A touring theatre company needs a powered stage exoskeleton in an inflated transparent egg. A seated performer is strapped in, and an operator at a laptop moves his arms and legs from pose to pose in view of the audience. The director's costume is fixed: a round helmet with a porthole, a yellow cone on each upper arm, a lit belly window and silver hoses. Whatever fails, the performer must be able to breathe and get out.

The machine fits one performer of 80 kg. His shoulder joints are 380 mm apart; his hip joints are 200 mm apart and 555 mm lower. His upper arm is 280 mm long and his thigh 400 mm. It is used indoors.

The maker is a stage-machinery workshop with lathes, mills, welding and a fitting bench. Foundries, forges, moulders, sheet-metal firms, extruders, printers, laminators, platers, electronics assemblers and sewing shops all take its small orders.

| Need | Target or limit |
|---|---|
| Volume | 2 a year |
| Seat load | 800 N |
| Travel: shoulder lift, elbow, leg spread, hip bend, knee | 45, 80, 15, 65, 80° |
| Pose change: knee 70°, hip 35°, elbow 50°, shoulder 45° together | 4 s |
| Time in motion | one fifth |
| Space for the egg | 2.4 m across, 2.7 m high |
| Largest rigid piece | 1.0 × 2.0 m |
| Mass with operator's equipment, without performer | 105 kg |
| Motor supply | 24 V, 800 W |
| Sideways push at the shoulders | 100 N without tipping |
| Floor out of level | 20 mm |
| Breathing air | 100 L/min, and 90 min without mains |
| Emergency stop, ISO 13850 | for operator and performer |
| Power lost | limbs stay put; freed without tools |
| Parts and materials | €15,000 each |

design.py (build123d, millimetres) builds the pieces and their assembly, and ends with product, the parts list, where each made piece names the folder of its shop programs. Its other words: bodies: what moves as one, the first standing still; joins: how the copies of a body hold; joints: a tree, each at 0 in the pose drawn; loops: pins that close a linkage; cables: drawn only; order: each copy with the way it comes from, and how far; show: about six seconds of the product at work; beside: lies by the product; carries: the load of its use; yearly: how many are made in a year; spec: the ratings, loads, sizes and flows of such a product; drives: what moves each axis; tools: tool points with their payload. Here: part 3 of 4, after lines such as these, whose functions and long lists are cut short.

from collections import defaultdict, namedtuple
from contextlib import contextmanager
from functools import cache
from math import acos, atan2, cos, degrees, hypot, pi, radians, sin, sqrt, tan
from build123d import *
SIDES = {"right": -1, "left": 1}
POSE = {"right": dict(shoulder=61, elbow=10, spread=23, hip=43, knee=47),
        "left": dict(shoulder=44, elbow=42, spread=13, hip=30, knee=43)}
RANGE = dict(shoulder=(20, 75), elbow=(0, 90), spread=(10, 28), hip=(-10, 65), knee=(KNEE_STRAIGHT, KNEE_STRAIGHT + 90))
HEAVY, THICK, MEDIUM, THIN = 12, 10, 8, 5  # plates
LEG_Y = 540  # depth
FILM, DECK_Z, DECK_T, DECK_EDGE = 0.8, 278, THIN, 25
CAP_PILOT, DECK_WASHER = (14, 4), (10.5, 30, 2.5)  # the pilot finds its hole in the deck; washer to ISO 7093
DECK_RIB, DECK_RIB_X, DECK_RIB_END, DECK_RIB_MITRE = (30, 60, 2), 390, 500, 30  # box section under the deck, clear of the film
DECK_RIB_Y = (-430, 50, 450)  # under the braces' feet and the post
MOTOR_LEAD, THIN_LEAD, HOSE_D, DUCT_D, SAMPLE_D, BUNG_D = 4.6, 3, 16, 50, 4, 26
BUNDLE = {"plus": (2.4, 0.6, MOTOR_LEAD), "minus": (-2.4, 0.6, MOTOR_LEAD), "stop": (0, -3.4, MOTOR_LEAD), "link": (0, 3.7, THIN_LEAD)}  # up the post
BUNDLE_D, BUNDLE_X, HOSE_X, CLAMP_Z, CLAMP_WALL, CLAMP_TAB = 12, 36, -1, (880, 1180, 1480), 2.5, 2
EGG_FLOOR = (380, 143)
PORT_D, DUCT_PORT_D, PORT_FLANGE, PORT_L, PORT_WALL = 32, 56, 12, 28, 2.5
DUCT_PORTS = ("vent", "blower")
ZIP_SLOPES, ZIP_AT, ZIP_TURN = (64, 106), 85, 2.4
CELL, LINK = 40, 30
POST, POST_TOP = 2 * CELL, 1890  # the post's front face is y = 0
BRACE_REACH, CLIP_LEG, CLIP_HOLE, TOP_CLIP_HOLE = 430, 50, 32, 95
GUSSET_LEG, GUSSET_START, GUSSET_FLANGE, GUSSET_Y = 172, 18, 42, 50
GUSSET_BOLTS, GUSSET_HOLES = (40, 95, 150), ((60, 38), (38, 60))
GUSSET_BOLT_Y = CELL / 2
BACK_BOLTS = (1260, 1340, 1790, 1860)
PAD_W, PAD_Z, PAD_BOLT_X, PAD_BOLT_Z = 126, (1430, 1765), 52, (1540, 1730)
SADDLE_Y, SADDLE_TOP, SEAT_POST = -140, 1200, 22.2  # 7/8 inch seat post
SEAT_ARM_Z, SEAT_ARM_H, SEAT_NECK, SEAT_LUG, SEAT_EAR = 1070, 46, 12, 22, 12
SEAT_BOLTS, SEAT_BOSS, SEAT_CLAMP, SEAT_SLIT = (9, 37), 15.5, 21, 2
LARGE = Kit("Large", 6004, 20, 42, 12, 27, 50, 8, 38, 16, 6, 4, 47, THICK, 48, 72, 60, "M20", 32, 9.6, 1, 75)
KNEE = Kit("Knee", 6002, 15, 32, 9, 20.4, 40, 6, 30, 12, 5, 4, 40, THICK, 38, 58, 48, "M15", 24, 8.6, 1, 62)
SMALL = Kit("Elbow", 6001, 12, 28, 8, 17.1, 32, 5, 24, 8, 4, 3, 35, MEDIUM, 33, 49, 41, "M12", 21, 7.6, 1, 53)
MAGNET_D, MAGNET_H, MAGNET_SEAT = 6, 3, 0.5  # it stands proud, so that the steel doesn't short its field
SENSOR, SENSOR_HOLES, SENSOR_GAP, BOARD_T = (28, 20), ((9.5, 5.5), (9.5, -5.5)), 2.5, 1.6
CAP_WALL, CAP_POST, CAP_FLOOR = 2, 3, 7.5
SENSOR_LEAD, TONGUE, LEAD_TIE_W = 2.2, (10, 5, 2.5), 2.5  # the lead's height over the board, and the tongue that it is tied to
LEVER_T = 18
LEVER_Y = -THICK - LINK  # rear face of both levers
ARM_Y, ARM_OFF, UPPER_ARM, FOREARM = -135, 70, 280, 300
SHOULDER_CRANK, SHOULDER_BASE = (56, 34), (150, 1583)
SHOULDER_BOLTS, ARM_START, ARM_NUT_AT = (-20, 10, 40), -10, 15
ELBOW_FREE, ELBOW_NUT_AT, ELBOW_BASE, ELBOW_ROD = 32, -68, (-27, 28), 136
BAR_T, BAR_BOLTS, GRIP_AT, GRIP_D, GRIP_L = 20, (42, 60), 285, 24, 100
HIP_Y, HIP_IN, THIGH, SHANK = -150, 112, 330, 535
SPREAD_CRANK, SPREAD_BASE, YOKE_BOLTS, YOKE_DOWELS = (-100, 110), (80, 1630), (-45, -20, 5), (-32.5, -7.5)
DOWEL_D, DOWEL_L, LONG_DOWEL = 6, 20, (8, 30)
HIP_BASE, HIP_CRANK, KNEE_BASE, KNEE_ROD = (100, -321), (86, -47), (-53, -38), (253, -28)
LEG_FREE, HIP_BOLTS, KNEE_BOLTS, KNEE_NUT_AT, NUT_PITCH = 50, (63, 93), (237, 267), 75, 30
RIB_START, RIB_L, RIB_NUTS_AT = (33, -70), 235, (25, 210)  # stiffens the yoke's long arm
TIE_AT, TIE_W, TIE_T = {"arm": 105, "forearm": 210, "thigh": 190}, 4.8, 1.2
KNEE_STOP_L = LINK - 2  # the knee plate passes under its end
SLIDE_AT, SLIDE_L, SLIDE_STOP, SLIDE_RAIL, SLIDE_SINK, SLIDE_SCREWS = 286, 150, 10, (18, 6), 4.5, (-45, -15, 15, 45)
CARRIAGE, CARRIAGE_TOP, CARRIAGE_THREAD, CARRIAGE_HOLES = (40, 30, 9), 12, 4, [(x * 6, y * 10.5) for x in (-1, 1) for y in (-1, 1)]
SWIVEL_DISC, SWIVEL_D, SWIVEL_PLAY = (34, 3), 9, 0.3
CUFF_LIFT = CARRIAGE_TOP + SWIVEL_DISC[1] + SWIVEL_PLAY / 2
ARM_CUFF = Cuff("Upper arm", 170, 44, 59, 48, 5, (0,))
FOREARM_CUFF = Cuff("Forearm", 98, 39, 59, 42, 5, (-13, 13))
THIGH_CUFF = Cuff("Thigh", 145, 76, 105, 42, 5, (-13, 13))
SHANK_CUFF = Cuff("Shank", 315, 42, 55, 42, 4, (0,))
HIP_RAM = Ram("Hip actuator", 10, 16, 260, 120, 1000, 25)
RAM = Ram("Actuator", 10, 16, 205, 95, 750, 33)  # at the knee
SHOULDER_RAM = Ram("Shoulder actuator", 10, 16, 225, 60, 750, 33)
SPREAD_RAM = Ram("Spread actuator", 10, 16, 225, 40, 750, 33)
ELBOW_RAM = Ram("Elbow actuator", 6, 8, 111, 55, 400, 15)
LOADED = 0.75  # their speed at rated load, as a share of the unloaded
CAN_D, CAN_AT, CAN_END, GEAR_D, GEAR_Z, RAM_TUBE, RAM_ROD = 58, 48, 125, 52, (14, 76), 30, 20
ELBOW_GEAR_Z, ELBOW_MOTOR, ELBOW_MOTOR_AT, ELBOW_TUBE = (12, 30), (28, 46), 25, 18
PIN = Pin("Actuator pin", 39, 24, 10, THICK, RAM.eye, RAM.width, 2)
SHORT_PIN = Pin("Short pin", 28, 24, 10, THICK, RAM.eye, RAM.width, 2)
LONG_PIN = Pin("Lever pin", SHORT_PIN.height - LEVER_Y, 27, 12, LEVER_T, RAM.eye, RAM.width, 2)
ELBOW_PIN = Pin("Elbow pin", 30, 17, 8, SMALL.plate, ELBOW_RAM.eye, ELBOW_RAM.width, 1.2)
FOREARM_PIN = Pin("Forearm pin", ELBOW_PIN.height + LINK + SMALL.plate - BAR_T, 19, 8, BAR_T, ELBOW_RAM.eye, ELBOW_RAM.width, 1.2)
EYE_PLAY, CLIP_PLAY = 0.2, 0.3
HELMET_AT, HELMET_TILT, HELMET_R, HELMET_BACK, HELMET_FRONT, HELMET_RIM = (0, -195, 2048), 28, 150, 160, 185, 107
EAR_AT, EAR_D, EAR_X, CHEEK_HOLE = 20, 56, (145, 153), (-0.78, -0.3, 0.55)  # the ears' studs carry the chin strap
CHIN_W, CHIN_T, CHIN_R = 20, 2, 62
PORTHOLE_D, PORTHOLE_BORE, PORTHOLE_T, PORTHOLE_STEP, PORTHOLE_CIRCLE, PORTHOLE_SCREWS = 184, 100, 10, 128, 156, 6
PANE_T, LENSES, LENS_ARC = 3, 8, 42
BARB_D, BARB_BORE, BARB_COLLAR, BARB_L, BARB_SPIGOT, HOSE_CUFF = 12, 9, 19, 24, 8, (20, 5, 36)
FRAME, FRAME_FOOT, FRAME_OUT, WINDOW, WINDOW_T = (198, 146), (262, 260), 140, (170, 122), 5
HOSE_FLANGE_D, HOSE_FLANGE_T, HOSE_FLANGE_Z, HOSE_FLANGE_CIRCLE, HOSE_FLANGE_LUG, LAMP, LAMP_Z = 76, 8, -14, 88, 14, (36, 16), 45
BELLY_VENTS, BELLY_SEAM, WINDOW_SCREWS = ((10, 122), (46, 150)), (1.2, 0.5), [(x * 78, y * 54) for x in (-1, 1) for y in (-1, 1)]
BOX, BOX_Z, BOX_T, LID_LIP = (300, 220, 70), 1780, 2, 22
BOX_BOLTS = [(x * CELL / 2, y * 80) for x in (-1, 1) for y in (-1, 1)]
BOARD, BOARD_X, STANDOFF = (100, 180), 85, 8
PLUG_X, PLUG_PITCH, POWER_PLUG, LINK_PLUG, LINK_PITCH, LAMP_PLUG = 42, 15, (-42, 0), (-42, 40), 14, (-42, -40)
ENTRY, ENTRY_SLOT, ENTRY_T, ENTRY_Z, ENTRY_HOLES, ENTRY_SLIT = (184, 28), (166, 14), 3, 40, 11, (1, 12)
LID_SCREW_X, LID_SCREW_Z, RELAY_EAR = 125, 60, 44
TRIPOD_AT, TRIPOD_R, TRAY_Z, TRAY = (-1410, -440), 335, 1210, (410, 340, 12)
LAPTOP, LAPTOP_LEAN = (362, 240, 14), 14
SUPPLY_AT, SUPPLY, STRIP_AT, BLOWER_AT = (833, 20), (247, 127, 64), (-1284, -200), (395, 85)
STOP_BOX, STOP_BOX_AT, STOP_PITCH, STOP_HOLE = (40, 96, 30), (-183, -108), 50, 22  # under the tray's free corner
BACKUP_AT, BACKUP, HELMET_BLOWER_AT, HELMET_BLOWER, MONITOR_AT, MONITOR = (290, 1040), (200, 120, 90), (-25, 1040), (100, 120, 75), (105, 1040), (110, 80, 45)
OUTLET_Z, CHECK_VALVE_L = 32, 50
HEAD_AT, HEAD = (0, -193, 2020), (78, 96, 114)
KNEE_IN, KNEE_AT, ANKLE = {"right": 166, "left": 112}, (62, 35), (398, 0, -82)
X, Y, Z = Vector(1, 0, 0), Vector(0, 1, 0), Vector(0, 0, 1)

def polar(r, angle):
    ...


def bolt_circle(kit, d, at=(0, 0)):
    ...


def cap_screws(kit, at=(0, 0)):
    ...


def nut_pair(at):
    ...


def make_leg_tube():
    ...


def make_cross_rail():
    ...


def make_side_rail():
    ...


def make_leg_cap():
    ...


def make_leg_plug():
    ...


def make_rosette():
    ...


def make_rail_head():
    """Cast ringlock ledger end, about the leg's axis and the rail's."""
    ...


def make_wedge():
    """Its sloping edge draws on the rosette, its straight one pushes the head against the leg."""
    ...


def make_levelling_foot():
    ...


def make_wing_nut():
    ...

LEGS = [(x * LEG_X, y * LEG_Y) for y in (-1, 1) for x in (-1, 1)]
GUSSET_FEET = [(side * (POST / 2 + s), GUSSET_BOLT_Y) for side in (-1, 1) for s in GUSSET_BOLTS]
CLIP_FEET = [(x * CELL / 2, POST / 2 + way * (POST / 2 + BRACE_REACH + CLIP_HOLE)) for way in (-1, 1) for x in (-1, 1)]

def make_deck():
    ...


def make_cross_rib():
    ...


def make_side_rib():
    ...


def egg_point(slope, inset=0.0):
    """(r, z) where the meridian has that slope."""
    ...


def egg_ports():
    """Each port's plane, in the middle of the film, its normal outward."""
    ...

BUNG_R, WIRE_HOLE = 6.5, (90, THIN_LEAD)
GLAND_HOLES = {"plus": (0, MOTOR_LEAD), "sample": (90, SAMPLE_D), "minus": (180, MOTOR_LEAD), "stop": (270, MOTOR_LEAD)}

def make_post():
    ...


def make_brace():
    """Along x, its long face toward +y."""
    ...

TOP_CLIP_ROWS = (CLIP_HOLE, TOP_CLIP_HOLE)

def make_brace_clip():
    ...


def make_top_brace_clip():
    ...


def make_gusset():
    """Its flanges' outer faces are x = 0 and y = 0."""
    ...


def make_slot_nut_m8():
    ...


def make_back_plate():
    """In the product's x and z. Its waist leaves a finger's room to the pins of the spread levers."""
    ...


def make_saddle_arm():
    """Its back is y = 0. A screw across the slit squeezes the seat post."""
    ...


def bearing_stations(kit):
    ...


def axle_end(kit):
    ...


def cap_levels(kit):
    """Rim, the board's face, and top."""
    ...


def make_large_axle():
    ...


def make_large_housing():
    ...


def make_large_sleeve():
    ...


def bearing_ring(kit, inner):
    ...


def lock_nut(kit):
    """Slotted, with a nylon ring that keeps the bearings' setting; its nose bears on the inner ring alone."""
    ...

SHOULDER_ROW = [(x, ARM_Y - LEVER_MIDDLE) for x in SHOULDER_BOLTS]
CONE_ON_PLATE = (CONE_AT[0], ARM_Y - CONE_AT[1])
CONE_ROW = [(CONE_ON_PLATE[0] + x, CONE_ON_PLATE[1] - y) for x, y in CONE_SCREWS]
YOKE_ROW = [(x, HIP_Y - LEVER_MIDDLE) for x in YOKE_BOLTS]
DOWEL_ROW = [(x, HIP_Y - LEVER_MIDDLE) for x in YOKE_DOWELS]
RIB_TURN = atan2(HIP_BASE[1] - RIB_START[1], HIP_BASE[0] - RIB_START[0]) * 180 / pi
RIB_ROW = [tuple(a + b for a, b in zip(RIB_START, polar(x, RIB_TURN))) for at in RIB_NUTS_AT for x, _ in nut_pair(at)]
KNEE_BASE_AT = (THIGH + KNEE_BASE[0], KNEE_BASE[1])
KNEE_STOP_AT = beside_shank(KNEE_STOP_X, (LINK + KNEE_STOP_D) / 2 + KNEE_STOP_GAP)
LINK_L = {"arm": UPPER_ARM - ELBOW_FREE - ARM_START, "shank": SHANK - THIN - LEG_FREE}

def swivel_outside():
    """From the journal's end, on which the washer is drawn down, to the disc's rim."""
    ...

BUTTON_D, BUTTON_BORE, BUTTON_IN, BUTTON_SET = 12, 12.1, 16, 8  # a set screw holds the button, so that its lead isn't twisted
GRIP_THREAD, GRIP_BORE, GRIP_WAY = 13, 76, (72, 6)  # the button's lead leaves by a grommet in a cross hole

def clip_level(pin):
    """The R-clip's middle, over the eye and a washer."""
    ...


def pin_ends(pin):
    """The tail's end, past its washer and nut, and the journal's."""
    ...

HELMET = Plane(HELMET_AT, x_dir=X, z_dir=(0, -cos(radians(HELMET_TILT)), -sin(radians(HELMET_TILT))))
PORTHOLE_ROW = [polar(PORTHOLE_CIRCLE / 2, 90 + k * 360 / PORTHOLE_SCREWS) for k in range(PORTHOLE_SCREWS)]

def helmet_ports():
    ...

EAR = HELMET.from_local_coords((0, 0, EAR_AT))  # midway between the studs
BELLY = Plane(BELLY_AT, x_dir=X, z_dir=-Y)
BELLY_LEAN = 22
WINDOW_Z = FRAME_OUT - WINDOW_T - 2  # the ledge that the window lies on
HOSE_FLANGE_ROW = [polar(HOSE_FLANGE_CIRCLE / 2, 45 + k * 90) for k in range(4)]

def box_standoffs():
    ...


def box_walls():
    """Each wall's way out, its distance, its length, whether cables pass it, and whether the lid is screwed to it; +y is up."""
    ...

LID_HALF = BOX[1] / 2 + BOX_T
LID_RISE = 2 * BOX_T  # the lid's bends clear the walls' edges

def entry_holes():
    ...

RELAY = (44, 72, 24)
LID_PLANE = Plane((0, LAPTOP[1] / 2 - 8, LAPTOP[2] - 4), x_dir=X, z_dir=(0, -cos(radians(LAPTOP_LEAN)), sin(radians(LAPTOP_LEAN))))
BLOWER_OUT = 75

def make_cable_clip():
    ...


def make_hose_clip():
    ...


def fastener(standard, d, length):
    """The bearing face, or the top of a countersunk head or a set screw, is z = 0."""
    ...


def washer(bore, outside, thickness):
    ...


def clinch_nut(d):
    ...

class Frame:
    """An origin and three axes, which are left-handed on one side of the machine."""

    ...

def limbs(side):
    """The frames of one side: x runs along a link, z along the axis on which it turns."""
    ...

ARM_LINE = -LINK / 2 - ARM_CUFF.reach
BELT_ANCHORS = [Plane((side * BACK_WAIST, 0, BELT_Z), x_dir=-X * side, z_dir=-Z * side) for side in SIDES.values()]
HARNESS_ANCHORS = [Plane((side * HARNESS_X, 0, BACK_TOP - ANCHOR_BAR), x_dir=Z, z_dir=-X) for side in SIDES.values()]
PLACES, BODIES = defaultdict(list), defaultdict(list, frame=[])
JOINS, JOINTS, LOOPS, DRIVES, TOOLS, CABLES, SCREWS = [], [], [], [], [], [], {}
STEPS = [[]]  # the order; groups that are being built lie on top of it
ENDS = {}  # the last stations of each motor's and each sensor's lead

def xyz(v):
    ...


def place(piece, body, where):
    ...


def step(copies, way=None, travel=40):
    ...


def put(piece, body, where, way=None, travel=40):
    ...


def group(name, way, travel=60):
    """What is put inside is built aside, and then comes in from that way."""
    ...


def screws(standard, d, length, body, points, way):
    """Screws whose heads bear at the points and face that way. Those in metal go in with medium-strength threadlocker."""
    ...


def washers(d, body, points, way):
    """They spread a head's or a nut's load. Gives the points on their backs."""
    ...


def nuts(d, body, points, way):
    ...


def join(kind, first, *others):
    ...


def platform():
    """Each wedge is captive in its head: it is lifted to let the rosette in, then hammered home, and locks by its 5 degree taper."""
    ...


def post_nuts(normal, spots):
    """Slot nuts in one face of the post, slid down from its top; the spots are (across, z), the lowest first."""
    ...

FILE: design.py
def deck():
    """Its ribs are stitch-welded on, by TIG, before it is polished. Everything on it is screwed down from above, into steel nuts."""
    under = DECK_Z - DECK_T
    sheet, middle = put("Deck", "frame", Pos(0, 0, under)), under - DECK_RIB[1] / 2
    step(clinched := [place("Deck nut", "frame", Plane((x, y, under), z_dir=-Z)) for x, y in GUSSET_FEET + CLIP_FEET], -Z, 10)
    join("press", sheet, *clinched)
    step(sides := [place("Side rib", "frame", Pos(side * DECK_RIB_X, 0, middle) * Rot(Z=90)) for side in SIDES.values()], -Z)
    step(across := [place("Cross rib", "frame", Pos(0, y, middle)) for y in DECK_RIB_Y], -Z, 80)
    join("weld", sheet, *sides, *across)
    for rib in sides:
        join("weld", rib, *across)


def stand():
    clip_z, pair = [DECK_Z + BRACE_REACH + row for row in TOP_CLIP_ROWS], (-CELL / 2, CELL / 2)
    with group("post", Z):
        put("Post", "frame", Pos(0, POST / 2, DECK_Z))
        post_nuts(-Y, [(a, z) for a in pair for z in (*clip_z, *(SEAT_ARM_Z + z for z in SEAT_BOLTS), *BACK_BOLTS)])
        post_nuts(Y, [(a, z) for a in pair for z in (*clip_z, *CLAMP_Z)] + [(a, BOX_Z + z) for a, z in BOX_BOLTS])
        for side in SIDES.values():
            post_nuts(X * side, [(side * (GUSSET_BOLT_Y - POST / 2), DECK_Z + s) for s in GUSSET_BOLTS])
    for side in SIDES.values():
        put("Gusset", "frame", Plane((side * POST / 2, GUSSET_Y, DECK_Z), x_dir=X if side > 0 else Z, z_dir=-Y), X * side + Z)
        screws("ISO7380", 8, 16, "frame", [(side * (POST / 2 + THIN), GUSSET_BOLT_Y, DECK_Z + s) for s in GUSSET_BOLTS], X * side)
    screws("ISO7380", 8, 16, "frame", [(x, y, DECK_Z + THIN) for x, y in GUSSET_FEET], Z)
    for k, out in enumerate((-Y, Y)):
        face = Vector(0, POST / 2, DECK_Z) + out * POST / 2
        top, foot, normal, down = face + Z * BRACE_REACH, face + out * BRACE_REACH, (out + Z).normalized(), (out - Z).normalized()
        spots = [[end + way * CLIP_HOLE + X * a for a in pair] for end, way in ((top, down), (foot, -down))]
        with group(f"brace {k + 1}", normal):
            put("Brace", "frame", Plane((top + foot) / 2 - normal * CELL / 2, x_dir=down, z_dir=down.cross(normal)))
            for row, way in zip(spots, (-down, down)):
                step([place("Slot nut M8", "frame", Plane(spot, x_dir=down, z_dir=normal)) for spot in row], way, 60)
        put("Top brace clip", "frame", Plane(top, x_dir=-Z, z_dir=out), normal)
        put("Brace clip", "frame", Plane(foot, x_dir=-out, z_dir=Z), normal)
        screws("ISO7380", 8, 16, "frame", [spot + normal * THIN for row in spots for spot in row], normal)
        screws("ISO7380", 8, 16, "frame", [top + Z * row + out * THIN + X * a for a in pair for row in TOP_CLIP_ROWS], out)
    screws("ISO7380", 8, 16, "frame", [(x, y, DECK_Z + THIN) for x, y in CLIP_FEET], Z)
    for piece, a in zip(("Hose clip", "Cable clip"), pair):
        step([place(piece, "frame", Plane((a, POST, z), x_dir=X, z_dir=Y)) for z in CLAMP_Z], Y)
    screws("ISO7380", 8, 12, "frame", [(a, POST + CLAMP_TAB, z) for a in pair for z in CLAMP_Z], Y)
    put("Back plate", "frame", Plane.XZ, -Y)
    screws("ISO4762", 8, 20, "frame", [(a, -THICK, z) for a in pair for z in BACK_BOLTS], -Y)
    put("Saddle arm", "frame", Pos(0, 0, SEAT_ARM_Z), -Y)
    for a in pair:
        screws("ISO4762", 8, 22, "frame", [(a, -SEAT_EAR, SEAT_ARM_Z + z) for z in SEAT_BOLTS], -Y)


def seat():
    step([place(piece, "frame", Pos(0, SADDLE_Y, SADDLE_TOP - 50)) for piece in ("Saddle", "Seat post")], Z, 140)
    screws("ISO4762", 6, 20, "frame", [(SEAT_LUG / 2, SADDLE_Y - SEAT_CLAMP, SEAT_ARM_Z + SEAT_ARM_H / 2)], X)
    join("clamp", "Saddle arm-1", "Seat post-1")
    put("Back pad", "frame", Location(), -Y)
    screws("ISO4762", 6, 20, "frame", [(x, 0, z) for x in (-PAD_BOLT_X, PAD_BOLT_X) for z in PAD_BOLT_Z], Y)


def cartridge(side, axis, kit, fixed, moving, parent, child):
    """One axis: its cartridge on the parent's plate, and its sensor. The frames' z = 0 is the moving plate's face.
    The bearings are pressed in by their outer rings; for the axle, a tube backs the inner rings and the sleeve between them."""
    name, z = f"{side} {axis}", fixed.z
    with group(f"{name} cartridge", -z, 30):
        house = put(f"{kit.name} housing", parent, fixed.stand())
        rings = []
        for station, way in zip(bearing_stations(kit), (-z, z)):
            rings.append([place(f"Bearing {kit.bearing} {ring} ring", body, fixed.stand(z=station)) for ring, body in (("outer", parent), ("inner", child))])
            step(rings[-1], way, 20)
            if len(rings) == 1:
                put(f"{kit.name} sleeve", child, moving.stand(z=station + kit.width), z, 40)
        shaft = put(f"{kit.name} axle", child, moving.stand(), -z, 60)
        put(f"Lock nut {kit.nut}", child, moving.stand(z=kit.end), z, 15)
        join("glue", shaft, put("Magnet", child, moving.stand(z=axle_end(kit) - MAGNET_SEAT), z, 10))
        join("press", house, *(outer for outer, _ in rings))
        join("press", shaft, rings[0][1])
    rim, board, _ = cap_levels(kit)
    screws("ISO4762", kit.screw, 20 if kit.plate == THICK else 16, parent, [fixed.at(x, y, rim) for x, y in bolt_circle(kit, kit.collar_circle)], z)
    with group(f"{name} sensor", z, 30):
        cap = put(f"{kit.name} cap", parent, fixed.stand())
        put("Sensor board", parent, fixed.stand(z=board + BOARD_T, up=-1), -z, 30)
        screws("TAPPING", 2.2, 6.5, parent, [fixed.at(x, y, board) for x, y in SENSOR_HOLES], -z)
    screws("ISO4762", 3, 12, parent, [fixed.at(x, y, rim + CAP_FLOOR) for x, y in cap_screws(kit)], z)
    lead, tie_at = board - SENSOR_LEAD, -(kit.cap + TONGUE[0] - 2) / 2
    join("tie", put("Lead tie", parent, fixed.stand(tie_at, 0, lead + TONGUE[2] / 2 + 0.1), "tied"), cap)
    turning = fixed.x.cross(fixed.y) * (-1 if axis == "knee" else 1)
    JOINTS.append({"name": name, "type": "hinge", "on": parent, "moves": child, "at": xyz(fixed.at(z=LINK - 5)), "axis": xyz(turning), "range": [end - POSE[side][axis] for end in RANGE[axis]]})
    ENDS[name, "sensor"] = [(parent, fixed.at(x, 0, lead), fixed.x) for x in (-kit.cap / 2 - TONGUE[0] - 2, -SENSOR[0] / 2 + 1)]


def fit_pin(pin, body, spot, other):
    """A pin that stands at a spot of a plate, drawn down by a nut; its cross hole points at the actuator's other spot. Gives what the actuator needs of it."""
    x, y, _ = spot.local(other.origin)
    spot = spot.swung(degrees(atan2(y, x)))
    copy = put(pin.name, body, spot.stand(), spot.z, 5 - pin_ends(pin)[0])
    nuts(pin.thread, body, washers(pin.thread, body, [spot.at(z=-pin.grip)], -spot.z), -spot.z)
    return body, spot, pin, copy


def actuator(side, axis, ram, foot, tip, pivot):
    """A linear actuator from the foot's pin to the tip's, which turns the axis through the pivot. Without power, a hand pulls an R-clip and frees the joint."""
    name, parent, child = f"{side} {axis}", foot[0], tip[0]
    a, b = (spot.moved(z=pin.height + (pin.eye + EYE_PLAY) / 2) for _, spot, pin, _ in (foot, tip))
    way, length = (b.origin - a.origin).normalized(), (b.origin - a.origin).length
    across = a.z if ram is not ELBOW_RAM or way.cross(a.z).dot(a.y) > 0 else -a.z
    case, slider, plane = f"{name} actuator", f"{name} rod", Plane(a.origin, x_dir=across, z_dir=way)
    fixed = [place(piece, case, plane) for piece in ([ram.name] if ram is ELBOW_RAM else [f"{ram.name} motor", f"{ram.name} tube"])]
    moving = place(f"{ram.name} rod", slider, plane.offset(length))
    step([*fixed, moving], a.z, 30)
    for body, spot, pin, copy in (foot, tip):
        washers(pin.bore, body, [spot.at(z=pin.height + pin.eye + EYE_PLAY)], spot.z)
        join("clamp", put(f"R-clip {pin.bore}", body, spot.lay(clip_level(pin), 0), -spot.x, 2 * pin.bore), copy)
    JOINTS.append({"name": f"{name} swing", "type": "hinge", "on": parent, "moves": case, "at": xyz(a.origin), "axis": xyz(a.z)})
    JOINTS.append({"name": f"{name} stroke", "type": "slide", "on": case, "moves": slider, "at": xyz(b.origin), "axis": xyz(way), "range": [round(ram.closed - length, 2), round(ram.closed + ram.stroke - length, 2)]})
    LOOPS.append({"between": [slider, child], "at": xyz(b.origin), "axis": xyz(a.z)})
    joint = next(j for j in JOINTS if j["name"] == name)
    spin, levers = Axis(pivot.origin, joint["axis"]), []
    for angle in range(joint["range"][0], joint["range"][1] + 1):
        tip_at = pivot.origin + (b.origin - pivot.origin).rotate(Axis((0, 0, 0), spin.direction), angle)
        levers.append(abs((tip_at - pivot.origin).cross((tip_at - a.origin).normalized()).dot(spin.direction)))
    torque = ram.newtons * min(levers) / 1000  # at the shortest lever; the bridge's current limit allows a sixth more
    DRIVES.append({"joint": name, "by": [fixed[0], moving], "rated": round(torque, 1), "peak": round(torque * 7 / 6, 1), "speed": round(degrees(LOADED * ram.speed / max(levers)))})  # no brake: the screw locks itself
    inlet = (0, ELBOW_MOTOR_AT, ELBOW_GEAR_Z[0]) if ram is ELBOW_RAM else (38, 0, CAN_AT - CAN_D / 2 - 1)
    ENDS[name, "motor"] = [(case, plane.from_local_coords(inlet) - way * reach, way) for reach in (10 if ram is ELBOW_RAM else 16, 0)]


def profile(name, piece, body, frame, start, length, slides, way):
    """A link's profile with its slot nuts (piece, station, face), each slid in from the nearer end."""
    with group(name, way):
        put(piece, body, frame.stand(start))
        for nut, at, face in sorted(slides, key=lambda n: abs(n[1] - start - length / 2)):
            near = at - start < length / 2
            put(nut, body, frame.stand(at, 0, face * LINK / 2, up=face), frame.x * (-1 if near else 1), (at - start if near else start + length - at) + 30)


STRAPS, HOSE_ENDS = [], []


def fit_cuff(c, body, frame, length=14):
    copy = put(f"{c.name} cuff", body, frame.stand(c.at, 0, -LINK / 2, up=-1), -frame.z, 15)
    screws("ISO7380", 6, length, body, washers(6, body, [frame.at(c.at + x, 0, -LINK / 2 - c.floor) for x in c.screws], -frame.z), -frame.z)
    STRAPS.append((f"{c.name} strap", body, frame.stand(c.at, 0, -LINK / 2, up=-1), copy))


def cuff_slide(side):
    """The performer's calf turns about his own knee, and takes the shank's cuff with it: along the rail, and round on its swivel. Gives the carriage and the strap's middle."""
    c, shank, lower, runner, calf_ = SHANK_CUFF, limbs(side).shank, *(f"{side} {body}" for body in ("shank", "carriage", "calf"))
    face, inward = shank.moved(z=-LINK / 2), -shank.z
    top, seat_ = face.moved(c.at, 0, -CARRIAGE_TOP), face.moved(c.at, 0, -CUFF_LIFT)
    ends = [SLIDE_AT + way * ((SLIDE_L - CARRIAGE[0]) / 2 - SLIDE_STOP) - c.at for way in (-1, 1)]
    step(unit := [place("Slide rail", lower, face.stand(SLIDE_AT, up=-1)), place("Slide carriage", runner, face.stand(c.at, up=-1))], inward)
    heads = [face.at(SLIDE_AT + x, 0, SLIDE_SINK - SLIDE_RAIL[1]) for x in SLIDE_SCREWS]
    screws("ISO4762", 3, 8, lower, heads[:2], inward)
    screws("ISO4762", 3, 8, lower, heads[2:], inward)
    STEPS[-1][-1]["aside"] = {unit[1]: xyz(shank.x * ends[0])}
    put("Cuff swivel", runner, top.stand(up=-1), inward, 15)
    screws("ISO10642", 3, 6, runner, [top.at(x, y, -SWIVEL_DISC[1]) for x, y in CARRIAGE_HOLES], inward)
    STRAPS.append(("Shank strap", calf_, seat_.stand(up=-1), put("Shank cuff", calf_, seat_.stand(up=-1), inward, 15)))
    screws("ISO7380", 6, 8, runner, washers(6, runner, [top.at(z=-swivel_outside()[0][1])], inward), inward)
    JOINTS.append({"name": f"{side} cuff slide", "type": "slide", "on": lower, "moves": runner, "at": xyz(top.origin), "axis": xyz(shank.x), "range": ends})
    JOINTS.append({"name": f"{side} calf swing", "type": "hinge", "on": f"{side} thigh", "moves": calf_, "at": xyz(shank.at(*KNEE_AT, -KNEE_IN[side])), "axis": xyz(shank.z)})
    LOOPS.append({"between": [calf_, runner], "at": xyz(seat_.at(z=-c.floor / 2)), "axis": xyz(shank.z)})
    return unit[1], seat_.at(z=-c.reach)


def pin_down(part, body, frame, at, face):
    """A dowel through a plate on that face of a profile and into its core."""
    way = frame.z * face
    join("press", part, put("Long dowel", body, Plane(frame.at(at) + way * (LINK / 2 + THICK), z_dir=-way), way, LONG_DOWEL[1] + 5))


def axle_screws(kit, body, frame, thickness, standard, length):
    screws(standard, kit.screw, length, body, [frame.at(x, y, -thickness) for x, y in bolt_circle(kit, kit.circle)], -frame.z)


def back_actuator(side, axis, ram, base, lever, crank, body, pivot):
    """Behind the back plate; the lever's pin reaches past the plate's edge."""
    foot, tip = Frame((SIDES[side] * base[0], 0, base[1]), X * -SIDES[side], Z, Y), lever.moved(*crank)
    actuator(side, axis, ram, fit_pin(SHORT_PIN, "frame", foot, tip), fit_pin(LONG_PIN, body, tip, foot), pivot)

def build_arm(side):
    f, upper, fore, half = limbs(side), f"{side} upper arm", f"{side} forearm", LINK / 2
    lever = f.lever.moved(z=LEVER_Y)
    cartridge(side, "shoulder", LARGE, f.shoulder.moved(z=LEVER_Y), lever, "frame", upper)
    put("Shoulder lever", upper, lever.lay(-LEVER_T, LEVER_T), -Y)
    axle_screws(LARGE, upper, lever, LEVER_T, "ISO4762", 25)
    back_actuator(side, "shoulder", SHOULDER_RAM, SHOULDER_BASE, lever, SHOULDER_CRANK, upper, f.shoulder)
    put("Shoulder plate", upper, f.arm.lay(half, MEDIUM), f.arm.z)
    screws("ISO4762", 6, 20, upper, [f.arm.at(x, y, half + MEDIUM) for x, y in SHOULDER_ROW], f.arm.z)
    slides = [("Double slot nut", ARM_NUT_AT, 1), ("Double slot nut", UPPER_ARM + ELBOW_NUT_AT, 1), ("Slot nut M6", ARM_CUFF.at, -1)]
    with group(f"{side} arm link", -f.arm.z):
        profile(f"{side} arm profile", "Arm profile", upper, f.arm, ARM_START, LINK_L["arm"], slides, None)
        fit_cuff(ARM_CUFF, upper, f.arm)
    screws("ISO4762", 6, 16, upper, [f.arm.at(x, y, half + MEDIUM) for x, y in nut_pair(ARM_NUT_AT)], f.arm.z)
    for k, piece in enumerate(("Cone mount", "Cone"), 1):
        put(piece, upper, Plane(f.arm.at(*CONE_ON_PLATE, half + k * MEDIUM), x_dir=Y.cross(f.arm.z), z_dir=f.arm.z), f.arm.z)
    screws("TAPPING", 4.2, 25, upper, [f.arm.at(x, y, half) for x, y in CONE_ROW], -f.arm.z)
    spots = f.elbow.moved(*ELBOW_BASE, half + SMALL.plate), f.forearm.moved(ELBOW_ROD, 0, BAR_T - half)
    with group(f"{side} elbow plate", f.arm.z):
        put("Elbow plate", upper, f.elbow.lay(half, SMALL.plate))
        foot = fit_pin(ELBOW_PIN, upper, *spots)
    screws("ISO7380", 6, 14, upper, [f.elbow.at(x, y, half + SMALL.plate) for x, y in nut_pair(ELBOW_NUT_AT)], f.arm.z)
    moving = f.forearm.moved(z=-half)
    cartridge(side, "elbow", SMALL, f.elbow.moved(z=-half), moving, upper, fore)
    with group(f"{side} forearm link", -moving.z, 40):
        put("Forearm plate", fore, moving.stand(z=-MEDIUM))
        put("Forearm bar", fore, moving.stand(), moving.z)
        screws("ISO10642", 5, 40, fore, [moving.at(x, 0, -MEDIUM) for x in BAR_BOLTS], -moving.z)
        nuts(5, fore, washers(5, fore, [moving.at(x, 0, BAR_T) for x in BAR_BOLTS], moving.z), moving.z)
        tip = fit_pin(FOREARM_PIN, fore, *spots[::-1])
        fit_cuff(FOREARM_CUFF, fore, f.forearm, 20)
        grip = put("Grip", fore, moving.stand(GRIP_AT, up=-1), -moving.z)
        screws("ISO4762", 8, 30, fore, washers(8, fore, [moving.at(GRIP_AT, 0, BAR_T)], moving.z), moving.z)
        join("glue", grip, put("Grommet", fore, Plane(moving.at(GRIP_AT + GRIP_D / 2, 0, GRIP_WAY[0] - GRIP_L), z_dir=moving.x), moving.x, 10))
        put("Grip button", fore, moving.stand(GRIP_AT, 0, -GRIP_L, up=-1), -moving.z, BUTTON_IN + 4)
        screws("ISO4026", 4, 5, fore, [moving.at(GRIP_AT + BUTTON_D / 2 + 5, 0, BUTTON_SET - GRIP_L)], moving.x)
    axle_screws(SMALL, fore, moving, MEDIUM, "ISO10642", 12)
    actuator(side, "elbow", ELBOW_RAM, foot, tip, f.elbow)
    join("tie", put("Arm tie", upper, f.arm.stand(TIE_AT["arm"], -MOTOR_LEAD / 2), "tied"), f"Arm profile-{len(PLACES['Arm profile'])}")
    join("tie", put("Forearm tie", fore, moving.stand(TIE_AT["forearm"], -THIN_LEAD / 2, BAR_T / 2), "tied"), f"Forearm bar-{len(PLACES['Forearm bar'])}")
    # The performer's arm hangs in two straps
    TOOLS.append({"on": grip, "at": xyz(f.forearm.at(GRIP_AT / 2, 0, ARM_LINE)), "payload_kg": 4})


def build_leg(side):
    f, yoke, upper, lower, half = limbs(side), f"{side} yoke", f"{side} thigh", f"{side} shank", LINK / 2
    lever, out = f.yoke.moved(z=LEVER_Y), f.hip.z
    cartridge(side, "spread", LARGE, f.spread.moved(z=LEVER_Y), lever, "frame", yoke)
    with group(f"{side} spread lever", -Y):
        seat_ = put("Spread lever", yoke, lever.lay(-LEVER_T, LEVER_T))
        step(dowels := [place("Dowel", yoke, f.hip.stand(x, y, half + THICK - DOWEL_L)) for x, y in DOWEL_ROW], out, 15)
        join("press", seat_, *dowels)
    axle_screws(LARGE, yoke, lever, LEVER_T, "ISO7380", 25)
    back_actuator(side, "spread", SPREAD_RAM, SPREAD_BASE, lever, SPREAD_CRANK, yoke, f.spread)
    hip_spots = f.hip.moved(*HIP_BASE, half + THICK), f.thigh.moved(*HIP_CRANK, half + THICK)
    knee_spots = f.thigh.moved(*KNEE_BASE_AT, half + THICK), f.shank.moved(*KNEE_ROD, half + THICK)
    with group(f"{side} yoke plate", out):
        profile(f"{side} rib", "Yoke rib", yoke, f.hip.moved(*RIB_START).swung(RIB_TURN), 0, RIB_L, [("Double slot nut", at, 1) for at in RIB_NUTS_AT], None)
        put("Hip yoke", yoke, f.hip.lay(half, THICK), out)
        screws("ISO4762", 6, 16, yoke, [f.hip.at(x, y, half + THICK) for x, y in RIB_ROW], out)
        hip_foot = fit_pin(SHORT_PIN, yoke, *hip_spots)
    screws("ISO4762", 8, 25, yoke, [f.hip.at(x, y, half + THICK) for x, y in YOKE_ROW], out)
    moving = f.thigh.moved(z=-half)
    cartridge(side, "hip", LARGE, f.hip.moved(z=-half), moving, yoke, upper)
    with group(f"{side} thigh link", -out, 60):
        bar = put("Thigh bar", upper, f.thigh.stand())
        put("Hip plate", upper, moving.stand(z=-HEAVY), -out)
        screws("ISO10642", 8, 25, upper, [moving.at(x, 0, -HEAVY) for x in HIP_BOLTS], -out)
        fit_cuff(THIGH_CUFF, upper, f.thigh, 20)
    axle_screws(LARGE, upper, moving, HEAVY, "ISO10642", 20)
    with group(f"{side} thigh plate", out):
        put("Thigh plate", upper, f.thigh.lay(half, THICK))
        hip_tip, knee_foot = fit_pin(SHORT_PIN, upper, *hip_spots[::-1]), fit_pin(PIN, upper, *knee_spots)
        put("Knee stop", upper, f.thigh.stand(*KNEE_STOP_AT, half - KNEE_STOP_L), -out)
        screws("ISO4762", 8, 30, upper, [f.thigh.at(*KNEE_STOP_AT, half + THICK)], out)
    screws("ISO4762", 8, 20, upper, [f.thigh.at(x, 0, half + THICK) for x in HIP_BOLTS + KNEE_BOLTS], out)
    join("tie", put("Thigh tie", upper, f.thigh.stand(TIE_AT["thigh"], 0, (THICK + MOTOR_LEAD) / 2), "tied"), bar)
    actuator(side, "hip", HIP_RAM, hip_foot, hip_tip, f.hip)
    moving = f.shank.moved(z=-half)
    cartridge(side, "knee", KNEE, f.knee.moved(z=-half), moving, upper, lower)
    with group(f"{side} shank link", -out, 90):
        slides = [("Slot nut M6", x, face) for at, face in ((KNEE_NUT_AT, -1), (KNEE_ROD[0], 1)) for x, _ in nut_pair(at)] + [("Slot nut M3", SLIDE_AT + x, -1) for x in SLIDE_SCREWS]
        profile(f"{side} shank profile", "Shank profile", lower, f.shank, LEG_FREE, LINK_L["shank"], slides, None)
        pin_down(put("Knee plate", lower, moving.stand(z=-THICK), -out), lower, f.shank, KNEE_NUT_AT, -1)
        screws("ISO10642", 6, 16, lower, [moving.at(x, y, -THICK) for x, y in nut_pair(KNEE_NUT_AT)], -out)
        with group(f"{side} shank lug", out):
            lug = put("Shank lug", lower, f.shank.moved(KNEE_ROD[0]).lay(half, THICK))
            knee_tip = fit_pin(PIN, lower, *knee_spots[::-1])
        pin_down(lug, lower, f.shank, KNEE_ROD[0], 1)
        screws("ISO4762", 6, 16, lower, [f.shank.at(x, y, half + THICK) for x, y in nut_pair(KNEE_ROD[0])], out)
        holder, held = cuff_slide(side)
        put("Heel tab", lower, Plane(f.shank.at(SHANK - THIN), x_dir=-out, z_dir=f.shank.x), f.shank.x)
        screws("ISO7380", 8, 25, lower, [f.shank.at(SHANK)], f.shank.x)
    axle_screws(KNEE, lower, moving, THICK, "ISO10642", 16)
    actuator(side, "knee", RAM, knee_foot, knee_tip, f.knee)
    # The performer's leg of 13 kg hangs in two straps
    TOOLS.append({"on": holder, "at": xyz(held), "payload_kg": 7})


BOX_FRAME = Frame((0, POST, BOX_Z), -X, Z, Y)
BOARD_TOP = STANDOFF + BOARD_T


def control_box():
    b = BOX_FRAME
    world = lambda v: b.at(*v) - b.origin
    with group("control box", Y):
        box = put("Control box", "frame", b.stand())
        step(studs := [place("Standoff", "frame", b.stand(x, y)) for x, y in box_standoffs()], -Y, 12)
        join("press", box, *studs)
        for way, distance, _, entry, screwed in box_walls():
            inner = lambda along, z: Plane(b.at(*(way * (distance - BOX_T) + Z.cross(way) * along + Z * z)), x_dir=world(Z.cross(way)), z_dir=-world(way))
            if entry:
                join("glue", box, put("Cable entry", "frame", inner(0, ENTRY_Z), -world(way), 10))
            if screwed:
                step(clinched := [place("Clinch nut", "frame", inner(x, LID_SCREW_Z)) for x in (-LID_SCREW_X, LID_SCREW_X)], -world(way), 10)
                join("press", box, *clinched)
        for side in SIDES.values():
            put("Drive board", "frame", Plane(b.at(-side * BOARD_X, 0, STANDOFF), x_dir=X * side, z_dir=Y), Y, 80)
        put("Safety relay", "frame", b.stand(z=STANDOFF), Y, 80)
        screws("ISO4762", 3, 8, "frame", [b.at(x, y, BOARD_TOP) for x, y in box_standoffs()], Y)
    screws("ISO7380", 8, 12, "frame", [b.at(x, y, BOX_T) for x, y in BOX_BOLTS], Y)
    put("Box lid", "frame", b.stand(z=BOX[2] + LID_RISE, up=-1), Y)
    for way in (-1, 1):
        screws("ISO7380", 4, 8, "frame", [b.at(x, way * LID_HALF, LID_SCREW_Z) for x in (-LID_SCREW_X, LID_SCREW_X)], Z * way)


def hose_end(holder, plane):
    barb = put("Hose barb", "frame", plane, plane.z_dir)
    join("glue", holder, barb)
    join("press", barb, put("Hose cuff", "frame", plane, plane.z_dir))
    HOSE_ENDS.append(("frame", plane.origin + plane.z_dir * HOSE_CUFF[2], plane.z_dir))


def performer():
    step([place("Trunk", "frame", Location()), place("Head", "frame", Pos(HEAD_AT))], -Y + Z * 0.3, 400)
    for side, s in SIDES.items():
        f = limbs(side)
        put("Upper arm", f"{side} upper arm", f.arm.stand(z=ARM_LINE), -f.arm.z, 30)
        step([place("Forearm", f"{side} forearm", f.forearm.stand(z=ARM_LINE)), place("Hand", f"{side} forearm", f.forearm.stand(GRIP_AT, 0, ARM_LINE - 7))], -f.arm.z, 100)
        toes = f.shank.y + f.shank.x * tan(radians(15)) + f.shank.z * tan(radians(8))
        sole = Plane(f.shank.at(*ANKLE), x_dir=toes, z_dir=toes.cross(toes.cross(f.shank.x)))
        leg = [place(f"{side.title()} thigh", f"{side} thigh", f.thigh.stand(up=-s)), place(f"{side.title()} calf", f"{side} calf", f.shank.stand(up=-s)), place("Foot", f"{side} calf", sole)]
        step(leg, f.thigh.x - f.thigh.z * 0.4, 100)
    for piece, body, where, holder in STRAPS:
        join("tie", put(piece, body, where, "threaded"), holder)
    with group("belly shell", -Y, 200):
        shell = put("Belly shell", "frame", Location(BELLY) * Rot(X=-BELLY_LEAN))
        pane = put("Belly window", "frame", BELLY.offset(WINDOW_Z), -Y)
        face = Location(BELLY.offset(WINDOW_Z + WINDOW_T))
        screws("TAPPING", 2.9, 9.5, "frame", [(face * Pos(x, y)).position for x, y in WINDOW_SCREWS], -Y)
        flange = put("Hose flange", "frame", face * Pos(0, HOSE_FLANGE_Z), -Y)
        row = [(face * Pos(x, y + HOSE_FLANGE_Z)).position for x, y in HOSE_FLANGE_ROW]
        screws("ISO7380", 4, 20, "frame", [point - Y * HOSE_FLANGE_T / 2 for point in row], -Y)
        nuts(4, "frame", [point + Y * WINDOW_T for point in row], Y)
        hose_end(flange, Plane(face * Pos(0, HOSE_FLANGE_Z, HOSE_FLANGE_T)))
        join("glue", pane, put("Lamp", "frame", face * Pos(0, LAMP_Z), -Y))
    waist = put("Waist belt", "frame", Location(), "threaded")
    harness = put("Harness", "frame", Location(), "tied")
    join("tie", waist, shell)  # one quick-release buckle opens belt and harness; it is left off
    join("sew", waist, harness)
    for band, anchors in ((waist, BELT_ANCHORS), (harness, HARNESS_ANCHORS)):
        for anchor in anchors:
            join("tie", loop := put("Anchor loop", "frame", anchor, "threaded"), "Back plate-1")
            join("sew", band, loop)
    with group("helmet", Z, 280):
        helmet, face = put("Helmet", "frame", HELMET), Location(HELMET.offset(HELMET_FRONT))
        for side in SIDES.values():
            screws("ISO7380", 4, 20, "frame", [EAR + X * side * EAR_X[1]], X * side)
            nuts(4, "frame", washers(4, "frame", [EAR + X * side * (EAR_X[0] - CHIN_T)], -X * side), -X * side)
            STEPS[-1][-2:] = [{"put": inside["put"], "path": [xyz(X * -side * (EAR_X[0] - 25)), xyz(Z * -2 * HELMET_R)]} for inside in STEPS[-1][-2:]]  # by the neck
        liner = put("Helmet liner", "frame", HELMET, -Z, 320)
        put("Porthole pane", "frame", face, HELMET.z_dir)
        ring = put("Porthole ring", "frame", face, HELMET.z_dir)
        screws("TAPPING", 4.2, 19, "frame", [(face * Pos(x, y, PORTHOLE_T)).position for x, y in PORTHOLE_ROW], HELMET.z_dir)
        step(lenses := [place("Porthole lens", "frame", face * Pos(0, 0, PORTHOLE_T - PANE_T) * Rot(Z=k * 360 / LENSES)) for k in range(LENSES)], HELMET.z_dir, 10)
        for port in helmet_ports():
            hose_end(helmet, Plane(HELMET.location * port.location))
        join("glue", helmet, liner)
        join("glue", ring, *lenses)
    join("rests", liner, "Head-1")
    put("Chin strap", "frame", Pos(EAR), "tied")  # its halves hang from the studs, and are buckled once the helmet is on


LAPTOP_AT = Vector(TRIPOD_AT[0] + 20, TRIPOD_AT[1] - 40, TRAY_Z)
STOP_AT = Vector(TRIPOD_AT[0] + STOP_BOX_AT[0], TRIPOD_AT[1] + STOP_BOX_AT[1], TRAY_Z - TRAY[2])
SOCKETS = [Vector(STRIP_AT[0] + 42 * k, STRIP_AT[1], 24) for k in (-1, 0, 1)]
CHECK_VALVE = Plane((BLOWER_AT[0] - BLOWER_OUT, BLOWER_AT[1], OUTLET_Z), x_dir=Z, z_dir=-X)
PORT_INSERTS = {"wire": "Wire gland", "cables": "Cable gland", "vent": "Vent valve", "blower": None}  # the wide ports; the blower's takes the duct itself


def close_ports(sleeves):
    for name, insert in PORT_INSERTS.items():
        port = egg_ports()[name]
        join("clamp", put("Duct clamp" if name in DUCT_PORTS else "Hose clamp", "frame", port.offset(PORT_L / 2 - 4.5), port.z_dir, 15), sleeves[name])
        if insert:
            join("press", sleeves[name], put(insert, "frame", port, port.z_dir, PORT_L + 5))


def beside():
    tripod = put("Tripod", "frame", Pos(TRIPOD_AT), Z)
    lid = Pos(LAPTOP_AT) * LID_PLANE.location
    station = [put("Stop box", "frame", Pos(STOP_AT), -Z)]
    station += [put(piece, "frame", Pos(STOP_AT + (0, way * STOP_PITCH / 2, TRAY[2])), Z) for piece, way in (("Stop button", -1), ("Reset button", 1))]
    step(laptop := [place("Laptop", "frame", Pos(LAPTOP_AT)), place("Laptop lid", "frame", lid), place("Laptop screen", "frame", lid)], Z)
    for copy in (laptop[0], *station[1:]):
        join("rests", copy, tripod)
    with group("blower", X, 200):
        blower = [put("Blower", "frame", Pos(BLOWER_AT)), put("Check valve", "frame", CHECK_VALVE, -X, 20), put("Duct clamp", "frame", CHECK_VALVE.offset(CHECK_VALVE_L - 6), -X, 15)]
    join("glue", *blower[:2])
    join("clamp", blower[2], blower[1])
    units = [put(piece, "frame", Pos(at), Z) for piece, at in (("Power supply", SUPPLY_AT), ("Backup supply", BACKUP_AT), ("Helmet blower", HELMET_BLOWER_AT), ("Air monitor", MONITOR_AT))]
    strip = put("Power strip", "frame", Pos(STRIP_AT), Z)
    plugs = [put(piece, "frame", Pos(at), Z, 20) for piece, at in zip(("Laptop charger", "Mains plug", "Mains plug"), SOCKETS)]
    for plug in plugs:  # plugged in
        join("rests", plug, strip)
    return [tripod, *station, *laptop, *blower, *units, strip, *plugs]


platform()
with group("machine", Z, 100):
    deck()
    stand()
    for SIDE in SIDES:
        build_leg(SIDE)
        build_arm(SIDE)
    seat()
    control_box()
    performer()
    SLEEVES = {name: place("Duct port" if name in DUCT_PORTS else "Air port" if name in PORT_INSERTS else "Hose port", "frame", port) for name, port in egg_ports().items()}
    step([place("Egg", "frame", Location()), place("Zip", "frame", Rot(Z=ZIP_AT - ZIP_TURN / 2)), *SLEEVES.values()], "opened")
step([place("Deck washer", "frame", Pos(x, y, DECK_Z)) for x, y in LEGS], Z, 10)
screws("ISO7380", 10, 30, "frame", [(x, y, DECK_Z + DECK_WASHER[2]) for x, y in LEGS], Z)
close_ports(SLEEVES)
BESIDE = beside()


# ---------------------------------------------------------------- cables and hoses
# Mains: the power strip's own lead, to the stage's earthed socket behind its 30 mA breaker, is left off.
# The supply and the backup supply are earthed and fused, and are the only things beside the charger that see the mains.
# Rails:
#   24 V, 33 A from the supply on the floor, by two 4 mm2 cores up the post to the safety relay. All ten motors at their limits and the logic take 27.4 A.
#   Motor rail, 24 V, 13.4 A a side at the limits: through the relay's two contacts in series to J1 of each drive board (23 A a pin, 2.5 mm2), and its 15 A fuse.
#   Logic rail, 24 V, 0.3 A a side: ahead of the contacts, to J1 too, through a 1 A fuse; it feeds each board's 5 V, 0.5 A converter and the lamp.
#   Air rail, 24 V, 2 A, from the backup supply alone, which has its own mains plug: a 3 A fuse and a lead each for the blower, the helmet's blower and the air monitor.
#   No stop and no fault of the motors' supply reaches it; without mains its battery runs all three for over two hours, and its buzzer sounds.
# Each motor has a DRV8874 bridge and a 2 x 0.75 mm2 lead from its JST VH plug: 2.7 A rated and limited to 3.06 A, the elbows' 1 A and 1.18 A.
# At 2.7 A a hot bridge sheds 2.2 W through its pad into the board's planes, and the box by its vents; the actuators' duty of a quarter leaves a rest after each move.
# The controller reads each bridge's current and halts a joint that meets resistance.
# Each AS5600 angle sensor has an analogue input, and a screened three-core lead with a latching plug; an open lead reads as zero, which halts its joint.
# The operator's stop button and both grip buttons have two contacts each, in the relay's two loops; the relay also drops when a core is shorted to another.
# Any of them cuts all ten motors until the operator presses the reset button, which shares the stop button's six-core lead.
# No brake needs an output. The laptop's lead has an RS-485 converter in its USB plug, and goes to J2 of one board and on to the other.
# The left board's lamp plug, and one angle plug of each board, are spare.
def cable(d, finish, *stations):
    """Stations are points of the frame, (body, point) or (body, point, direction)."""
    rows = [("frame", s) if isinstance(s, Vector) or not isinstance(s[0], str) else s for s in stations]
    points, through = [Vector(row[1]) for row in rows], []
    for k, row in enumerate(rows):
        chords = [(b - a).normalized() for a, b in zip(points[max(k - 1, 0):], points[max(k, 1):k + 2])]
        through.append([row[0], xyz(points[k]), xyz((row[2] if len(row) > 2 else sum(chords, Vector())).normalized())])
    CABLES.append({"d": d, "finish": finish, "through": through})


def fixed(point, way):
    return "frame", Vector(point), Vector(way)


LEAD = "black rubber"
PLUG_Y, ENTRY_Y, RELAY_Y = POST + BOARD_TOP + 9, POST + ENTRY_Z, POST + STANDOFF + RELAY[2]


def board_plug(s, at, way):
    return fixed((s * (BOARD_X + at[0]), PLUG_Y, BOX_Z - s * at[1]), way)


def wire_side(side):
    """The elbow takes the middle bridge, so that one board serves both sides. Leads cross each joint in a loop beside its axis."""
    f, s, upper, fore, yoke, leg = limbs(side), SIDES[side], *(f"{side} {link}" for link in ("upper arm", "forearm", "yoke", "thigh"))
    at = lambda x, y, z: Vector(s * x, y, z)
    heights = [BOX_Z - z for z in entry_holes()]
    wall = lambda k: [fixed(at(BOX[0] / 2 + out, ENTRY_Y, heights[k]), X * s) for out in (-5, 4)]
    tied = lambda body, frame, link, y, z: [(body, frame.at(TIE_AT[link] + x, y, z), frame.x) for x in (-8, 8)]
    over_shoulder = lambda k: [at(186 + 6 * k, 122, 1858 - 14 * k), fixed(at(160 + 6 * k, 85, 1880), -Y - X * s * 0.3), (upper, f.lever.at(-35 - 6 * k, 62, 22), -Y + f.lever.y),
                               (upper, f.lever.at(45, 70 + 6 * k, -18)), (upper, f.arm.at(78, -62, 6 * k - 6)), *tied(upper, f.arm, "arm", -(LINK + MOTOR_LEAD) / 2, 6 * k - 6)]
    over_hip = lambda k: [at(222 + 6 * k, 140, 1620), fixed(at(232 + 6 * k, 110, 1480), -Z), (yoke, f.hip.at(-62, -170, 48 + 6 * k), -Y), (yoke, f.hip.at(-32, -40, 64 + 6 * k), -Y + f.hip.x * 0.3),
                          (leg, f.thigh.at(42, 36, 60 + 6 * k), f.thigh.x + f.thigh.y * 0.4), (leg, f.thigh.at(125, 16 - 6 * k, 36)), *tied(leg, f.thigh, "thigh", 3 - 6 * k, LINK / 2 + THICK + MOTOR_LEAD / 2)]
    beside_can = lambda axis, shift: (ENDS[f"{side} {axis}", "motor"][0][0], ENDS[f"{side} {axis}", "motor"][0][1] + shift)
    leads = [("shoulder", "motor", [at(195, 150, 1800), at(185, 195, 1650), beside_can("shoulder", Y * 75 - Z * 15)]),
             ("shoulder", "sensor", [at(178, 105, 1835), at(186, 75, 1885), at(190, 42, 1910)]),
             ("spread", "motor", [at(185, 112, 1780), at(178, 92, 1690), fixed(at(118, 74, 1655), X * -s)]),
             ("elbow", "sensor", [*over_shoulder(1), (upper, f.arm.at(165, -23, 12)), (upper, f.arm.at(215, -10, 33))]),
             ("elbow", "motor", [*over_shoulder(2), (upper, f.arm.at(140, -24, 30)), (upper, f.arm.at(165, -8, 62)), (upper, f.arm.at(198, 16, 76))]),
             ("spread", "sensor", [at(205, 120, 1720), at(222, 112, 1600), at(170, 105, 1470), at(108, 55, 1385)]),
             ("hip", "motor", [at(210, 140, 1700), at(245, 200, 1580), at(262, 250, 1430), (yoke, f.hip.at(45, -385, 94))]),
             ("hip", "sensor", [at(205, 125, 1690), at(232, 115, 1590), fixed(at(228, 75, 1490), -Z), (yoke, f.hip.at(-88, -110, 50)), (yoke, f.hip.at(-86, -25, 47))]),
             ("knee", "motor", [at(190, 130, 1690), *over_hip(1), (leg, f.thigh.at(222, -6, 50)), (leg, f.thigh.at(238, -10, 98))]),
             ("knee", "sensor", [at(182, 128, 1682), *over_hip(0), (leg, f.thigh.at(240, 2, 40))])]
    for k, (axis, kind, way) in enumerate(leads, 1):
        plug = fixed(at(BOARD_X + PLUG_X, PLUG_Y, heights[k]), Y)
        cable(MOTOR_LEAD if kind == "motor" else THIN_LEAD, LEAD, plug, *wall(k), *way, *ENDS[f"{side} {axis}", kind])
    way_in, edge = -LINK / 2 - GRIP_L + GRIP_WAY[0], -(LINK + THIN_LEAD) / 2
    cable(THIN_LEAD, LEAD, fixed(at(14, RELAY_Y, BOX_Z + 28), Y), at(45, RELAY_Y + 22, BOX_Z + 50), *wall(0), *over_shoulder(0), (upper, f.arm.at(215, -24, -5), f.arm.x - f.arm.y * 0.4),
          (upper, f.arm.at(250, -60, 0), f.arm.x - f.arm.y), (fore, f.forearm.at(40, -58, 0), f.forearm.x + f.forearm.y), (fore, f.forearm.at(110, -24, -5)), *tied(fore, f.forearm, "forearm", edge, -5),
          (fore, f.forearm.at(285, -22, -12)), (fore, f.forearm.at(318, -12, way_in + 10)), *((fore, f.forearm.at(GRIP_AT + r, 0, way_in), -f.forearm.x) for r in (GRIP_D / 2 + 3, 6)),
          *((fore, f.forearm.at(GRIP_AT + r, 0, z), -f.forearm.z) for r, z in ((-3, way_in - 9), (0, BUTTON_IN - LINK / 2 - GRIP_L))))
    cable(6, LEAD, fixed(at(4, RELAY_Y, BOX_Z + 12), Y), at(23, RELAY_Y + 22, BOX_Z + 6), fixed(at(BOARD_X + POWER_PLUG[0], PLUG_Y + 6, BOX_Z), -Y))


def up_the_back(x, d, lift=0.0):
    """From under the deck, round its rear edge, up the rear brace and through the post's clips, which have that bore."""
    edge, y, loop, middle = LEG_Y + DECK_EDGE, POST + CLAMP_WALL + d / 2 + lift, 60 + lift, DECK_Z - 20
    return [fixed((x, DECK_RIB_Y[-1], middle - loop), Y), fixed((x, edge, middle - loop), Y), fixed((x, edge + loop, middle), Z), fixed((x, edge, middle + loop), -Y),
            fixed((x, edge - 100, middle + loop + 42), Z - Y), fixed((x, 150, DECK_Z + 400 + lift), Z - Y),
            *(fixed((x, y, z + rise), Z) for z in CLAMP_Z for rise in (-12, 12))]


def up_the_bundle(name, hole):
    x, y, _ = BUNDLE[name]
    return [*up_the_back(BUNDLE_X + x, BUNDLE_D, y), *(fixed((entry_holes()[hole], ENTRY_Y, BOX_Z - BOX[1] / 2 + rise), Z) for rise in (-20, 7))]


def through(port, way=1, at=(0, 0)):
    """Out of the egg, or into it."""
    return [fixed(port.from_local_coords((*at[:2], way * z)), port.z_dir * way) for z in (-18, 18)]


def front(at, size):
    return at[1] - size[1] / 2


def wire_air(gland):
    """The helmet's blower sends 120 L/min of room air up the rear hose, whether the egg stands or not."""
    (x, y), lie = BACKUP_AT, 4
    rear, left = y + BACKUP[1] / 2, x - BACKUP[0] / 2
    cable(DUCT_D, "grey rubber", *(fixed(CHECK_VALVE.offset(CHECK_VALVE_L + out).origin, -X) for out in (-16, 10)), *through(egg_ports()["blower"], -1))
    cable(SAMPLE_D, "white rubber", *(fixed((MONITOR_AT[0], front(MONITOR_AT, MONITOR) + inside, OUTLET_Z), -Y) for inside in (15, -10)), fixed((90, 850, lie), -Y), fixed((45, 450, lie), -Y), *gland)
    cable(4, LEAD, fixed((left, y, 25), -X), fixed((MONITOR_AT[0] + MONITOR[0] / 2, y, 25), -X))
    cable(4, LEAD, fixed((left + 30, rear, 25), Y), fixed((100, rear + 50, lie), -X), fixed((HELMET_BLOWER_AT[0], HELMET_BLOWER_AT[1] + HELMET_BLOWER[1] / 2, 25), -Y))
    cable(4, LEAD, fixed((x + 40, front(BACKUP_AT, BACKUP), 25), -Y), fixed((x + 40, 850, lie), -Y), fixed((x + 40, 500, lie), -Y), fixed((x + 70, 270, lie + 8), -Y), fixed((BLOWER_AT[0], BLOWER_AT[1] + 55, 30), -Y))
    cable(6, LEAD, fixed((x, rear, 25), Y), fixed((100, rear + 85, lie), -X), fixed((-250, 950, lie), -Y), fixed((-300, 150, lie), -Y), fixed((-450, -15, lie), -X), fixed((-1100, -40, lie), -X), (-1255, -130, 75),
          fixed(SOCKETS[1] + Z * 20, -Z))


def wire_stage():
    ports, outlet, bottom, lie = egg_ports(), SUPPLY_AT[0] - SUPPLY[0] / 2, BOX_Z - RELAY[1] / 2, 4
    gland = lambda name: through(ports["cables"], -1, polar(BUNG_R, GLAND_HOLES[name][0]))
    for k, name in enumerate(("minus", "plus")):
        cable(MOTOR_LEAD, LEAD, fixed((outlet, 50 + 12 * k, 30), -X), *(fixed((x, y + 8 * k, lie), -X) for x, y in ((560, 200), (160, 330))), *gland(name), *up_the_bundle(name, 5 + 2 * k),
              fixed((15 * k, RELAY_Y - 12, bottom), Z))
    pole = TRIPOD_AT[0]
    cable(MOTOR_LEAD, LEAD, fixed(STOP_AT + (0, STOP_BOX[1] / 2, -STOP_BOX[2] / 2), Y), fixed((pole - 120, -420, STOP_AT.Z - 10), X), fixed((pole - 12, -408, 1100), -Z), (pole - 8, -398, 900), (pole - 12, -370, 650),
          (pole - 12, -370, 150), *(fixed((x, y, lie), X) for x, y in ((-1340, -300), (-900, -110), (-400, -110))), fixed((-120, 100, lie), Y), (10, 295, 45), *gland("stop"), *up_the_bundle("stop", 3),
          fixed((-15, RELAY_Y - 12, bottom), Z))
    on_film = lambda slope, turn: (*polar(egg_point(slope, 12)[0], turn - 90), egg_point(slope, 12)[1])
    cable(THIN_LEAD, "grey rubber", fixed(LAPTOP_AT + (LAPTOP[0] / 2, 40, 7), X), (-1150, -445, TRAY_Z - 25), (-1110, -470, 850), (-1030, -530, 480), (-880, -610, 410), *through(ports["wire"], -1, polar(BUNG_R, WIRE_HOLE[0])),
          (-690, -490, 505), on_film(50, -62), on_film(35, -72), on_film(18, -86), fixed((-330, 150, EGG_FLOOR[1] + 6), X + Y), (-70, 395, 172), *up_the_bundle("link", 8), board_plug(1, LINK_PLUG, -Y))
    cable(THIN_LEAD, LEAD, board_plug(1, (LINK_PLUG[0], LINK_PLUG[1] + LINK_PITCH), Y), fixed((30, RELAY_Y + 14, BOX_Z - 45), Z - X), fixed((-30, RELAY_Y + 14, BOX_Z + 28), Z - X), board_plug(-1, LINK_PLUG, -Y))
    lamp, hole = BELLY.from_local_coords((0, LAMP_Z, WINDOW_Z + WINDOW_T)), entry_holes()[2]
    cable(THIN_LEAD, LEAD, board_plug(-1, LAMP_PLUG, Y), (hole, ENTRY_Y + 4, BOX_Z - 70), *(fixed((hole, ENTRY_Y, BOX_Z - BOX[1] / 2 + rise), -Z) for rise in (7, -20)), (-52, 85, 1545), (-72, 16, 1514),
          (-118, 4, 1508), (-160, -90, 1520), (-158, -175, 1526), (-125, -223, 1528), (-55, -256, 1529), fixed(lamp + Y * 18, -Y), fixed(lamp, -Y))
    cable(4, "white rubber", fixed(LAPTOP_AT + (-LAPTOP[0] / 2, 40, 7), -X), fixed((-1614, -440, TRAY_Z + 6), -X), fixed((-1634, -440, TRAY_Z - 30), -Z), (-1625, -420, 950), (-1570, -400, 740), (-1620, -390, 530),
          (-1595, -305, 300), (-1440, -175, 110), fixed(SOCKETS[0] + Z * 27, -Z))
    cable(6, LEAD, fixed((outlet, -30, 30), -X), fixed((560, -30, lie), -X), fixed((-160, -30, lie + 8), -X), fixed((-700, -30, lie), -X), fixed((-1080, -60, lie), -X), (-1195, -165, 75), fixed(SOCKETS[2] + Z * 20, -Z))
    wire_air(gland("sample"))
    navel, right, left = HOSE_ENDS
    cable(HOSE_D, "aluminium", right, (-190, -85, 2178), (-275, 5, 2075), (-345, 30, 1940), (-370, 20, 1700), (-384, 0, 1300), (-412, 0, 930), (-452, -60, 650), (-492, -200, 500), (-560, -380, 445),
          (-625, -500, 515), *through(ports["right hose"]))
    back = [(body, point, -way) for body, point, way in up_the_back(HOSE_X, HOSE_D)[::-1]]
    cable(HOSE_D, "aluminium", left, (175, -85, 2180), (200, -10, 2090), (175, 70, 1985), (110, 160, 1925), (40, 205, 1780), (HOSE_X, 150, 1600), *back, *through(ports["rear hose"]),
          *(fixed((HELMET_BLOWER_AT[0], y, z), Y) for y, z in ((470, HOSE_D / 2 + 1), (820, HOSE_D / 2 + 1), (front(HELMET_BLOWER_AT, HELMET_BLOWER) - 10, OUTLET_Z), (front(HELMET_BLOWER_AT, HELMET_BLOWER) + 15, OUTLET_Z))))
    cable(HOSE_D, "aluminium", navel, (8, -405, 1405), (43, -410, 1154), (119, -420, 898), (199, -440, 640), (288, -470, 485), (440, -490, 410), (570, -505, 475), (630, -528, 530), *through(ports["left hose"]))


for SIDE in SIDES:
    wire_side(SIDE)
wire_stage()


def copies(piece, shape):
    return [where * shape for where in PLACES[piece]]


def screw_copies(piece):
    return copies(piece, fastener(*SCREWS[piece][:3]))


if __name__ == "__main__":
    assembly = Compound(children=[
        *copies("Cross rail", make_cross_rail()),  # Cross rail
        *copies("Rail head", make_rail_head()),  # Rail head
        *copies("Wedge", make_wedge()),  # Wedge
        *copies("Side rail", make_side_rail()),  # Side rail
        *copies("Leg tube", make_leg_tube()),  # Leg tube
        *copies("Rosette", make_rosette()),  # Rosette
        *copies("Leg cap", make_leg_cap()),  # Leg cap
        *copies("Leg plug", make_leg_plug()),  # Leg plug
        *copies("Levelling foot", make_levelling_foot()),  # Levelling foot
        *copies("Wing nut", make_wing_nut()),  # Wing nut
        *copies("Deck", make_deck()),  # Deck
        *copies("Deck nut", clinch_nut(8)),  # Deck nut
        *copies("Side rib", make_side_rib()),  # Side rib
        *copies("Cross rib", make_cross_rib()),  # Cross rib
        *copies("Deck washer", washer(*DECK_WASHER)),  # Deck washer
        *copies("Post", make_post()),  # Post
        *copies("Slot nut M8", make_slot_nut_m8()),  # Slot nut M8
        *copies("Gusset", make_gusset()),  # Gusset
        *copies("Brace", make_brace()),  # Brace
        *copies("Brace clip", make_brace_clip()),  # Brace clip
        *copies("Top brace clip", make_top_brace_clip()),  # Top brace clip
        *copies("Hose clip", make_hose_clip()),  # Hose clip
        *copies("Cable clip", make_cable_clip()),  # Cable clip
        *copies("Back plate", make_back_plate()),  # Back plate
        *copies("Saddle arm", make_saddle_arm()),  # Saddle arm

        *copies("Large housing", make_large_housing()),  # Large housing
        *copies("Bearing 6004 outer ring", bearing_ring(LARGE, inner=False)),  # Bearing 6004 outer ring
        *copies("Bearing 6004 inner ring", bearing_ring(LARGE, inner=True)),  # Bearing 6004 inner ring
        *copies("Large axle", make_large_axle()),  # Large axle
        *copies("Large sleeve", make_large_sleeve()),  # Large sleeve
        *copies("Lock nut M20", lock_nut(LARGE)),  # Lock nut M20
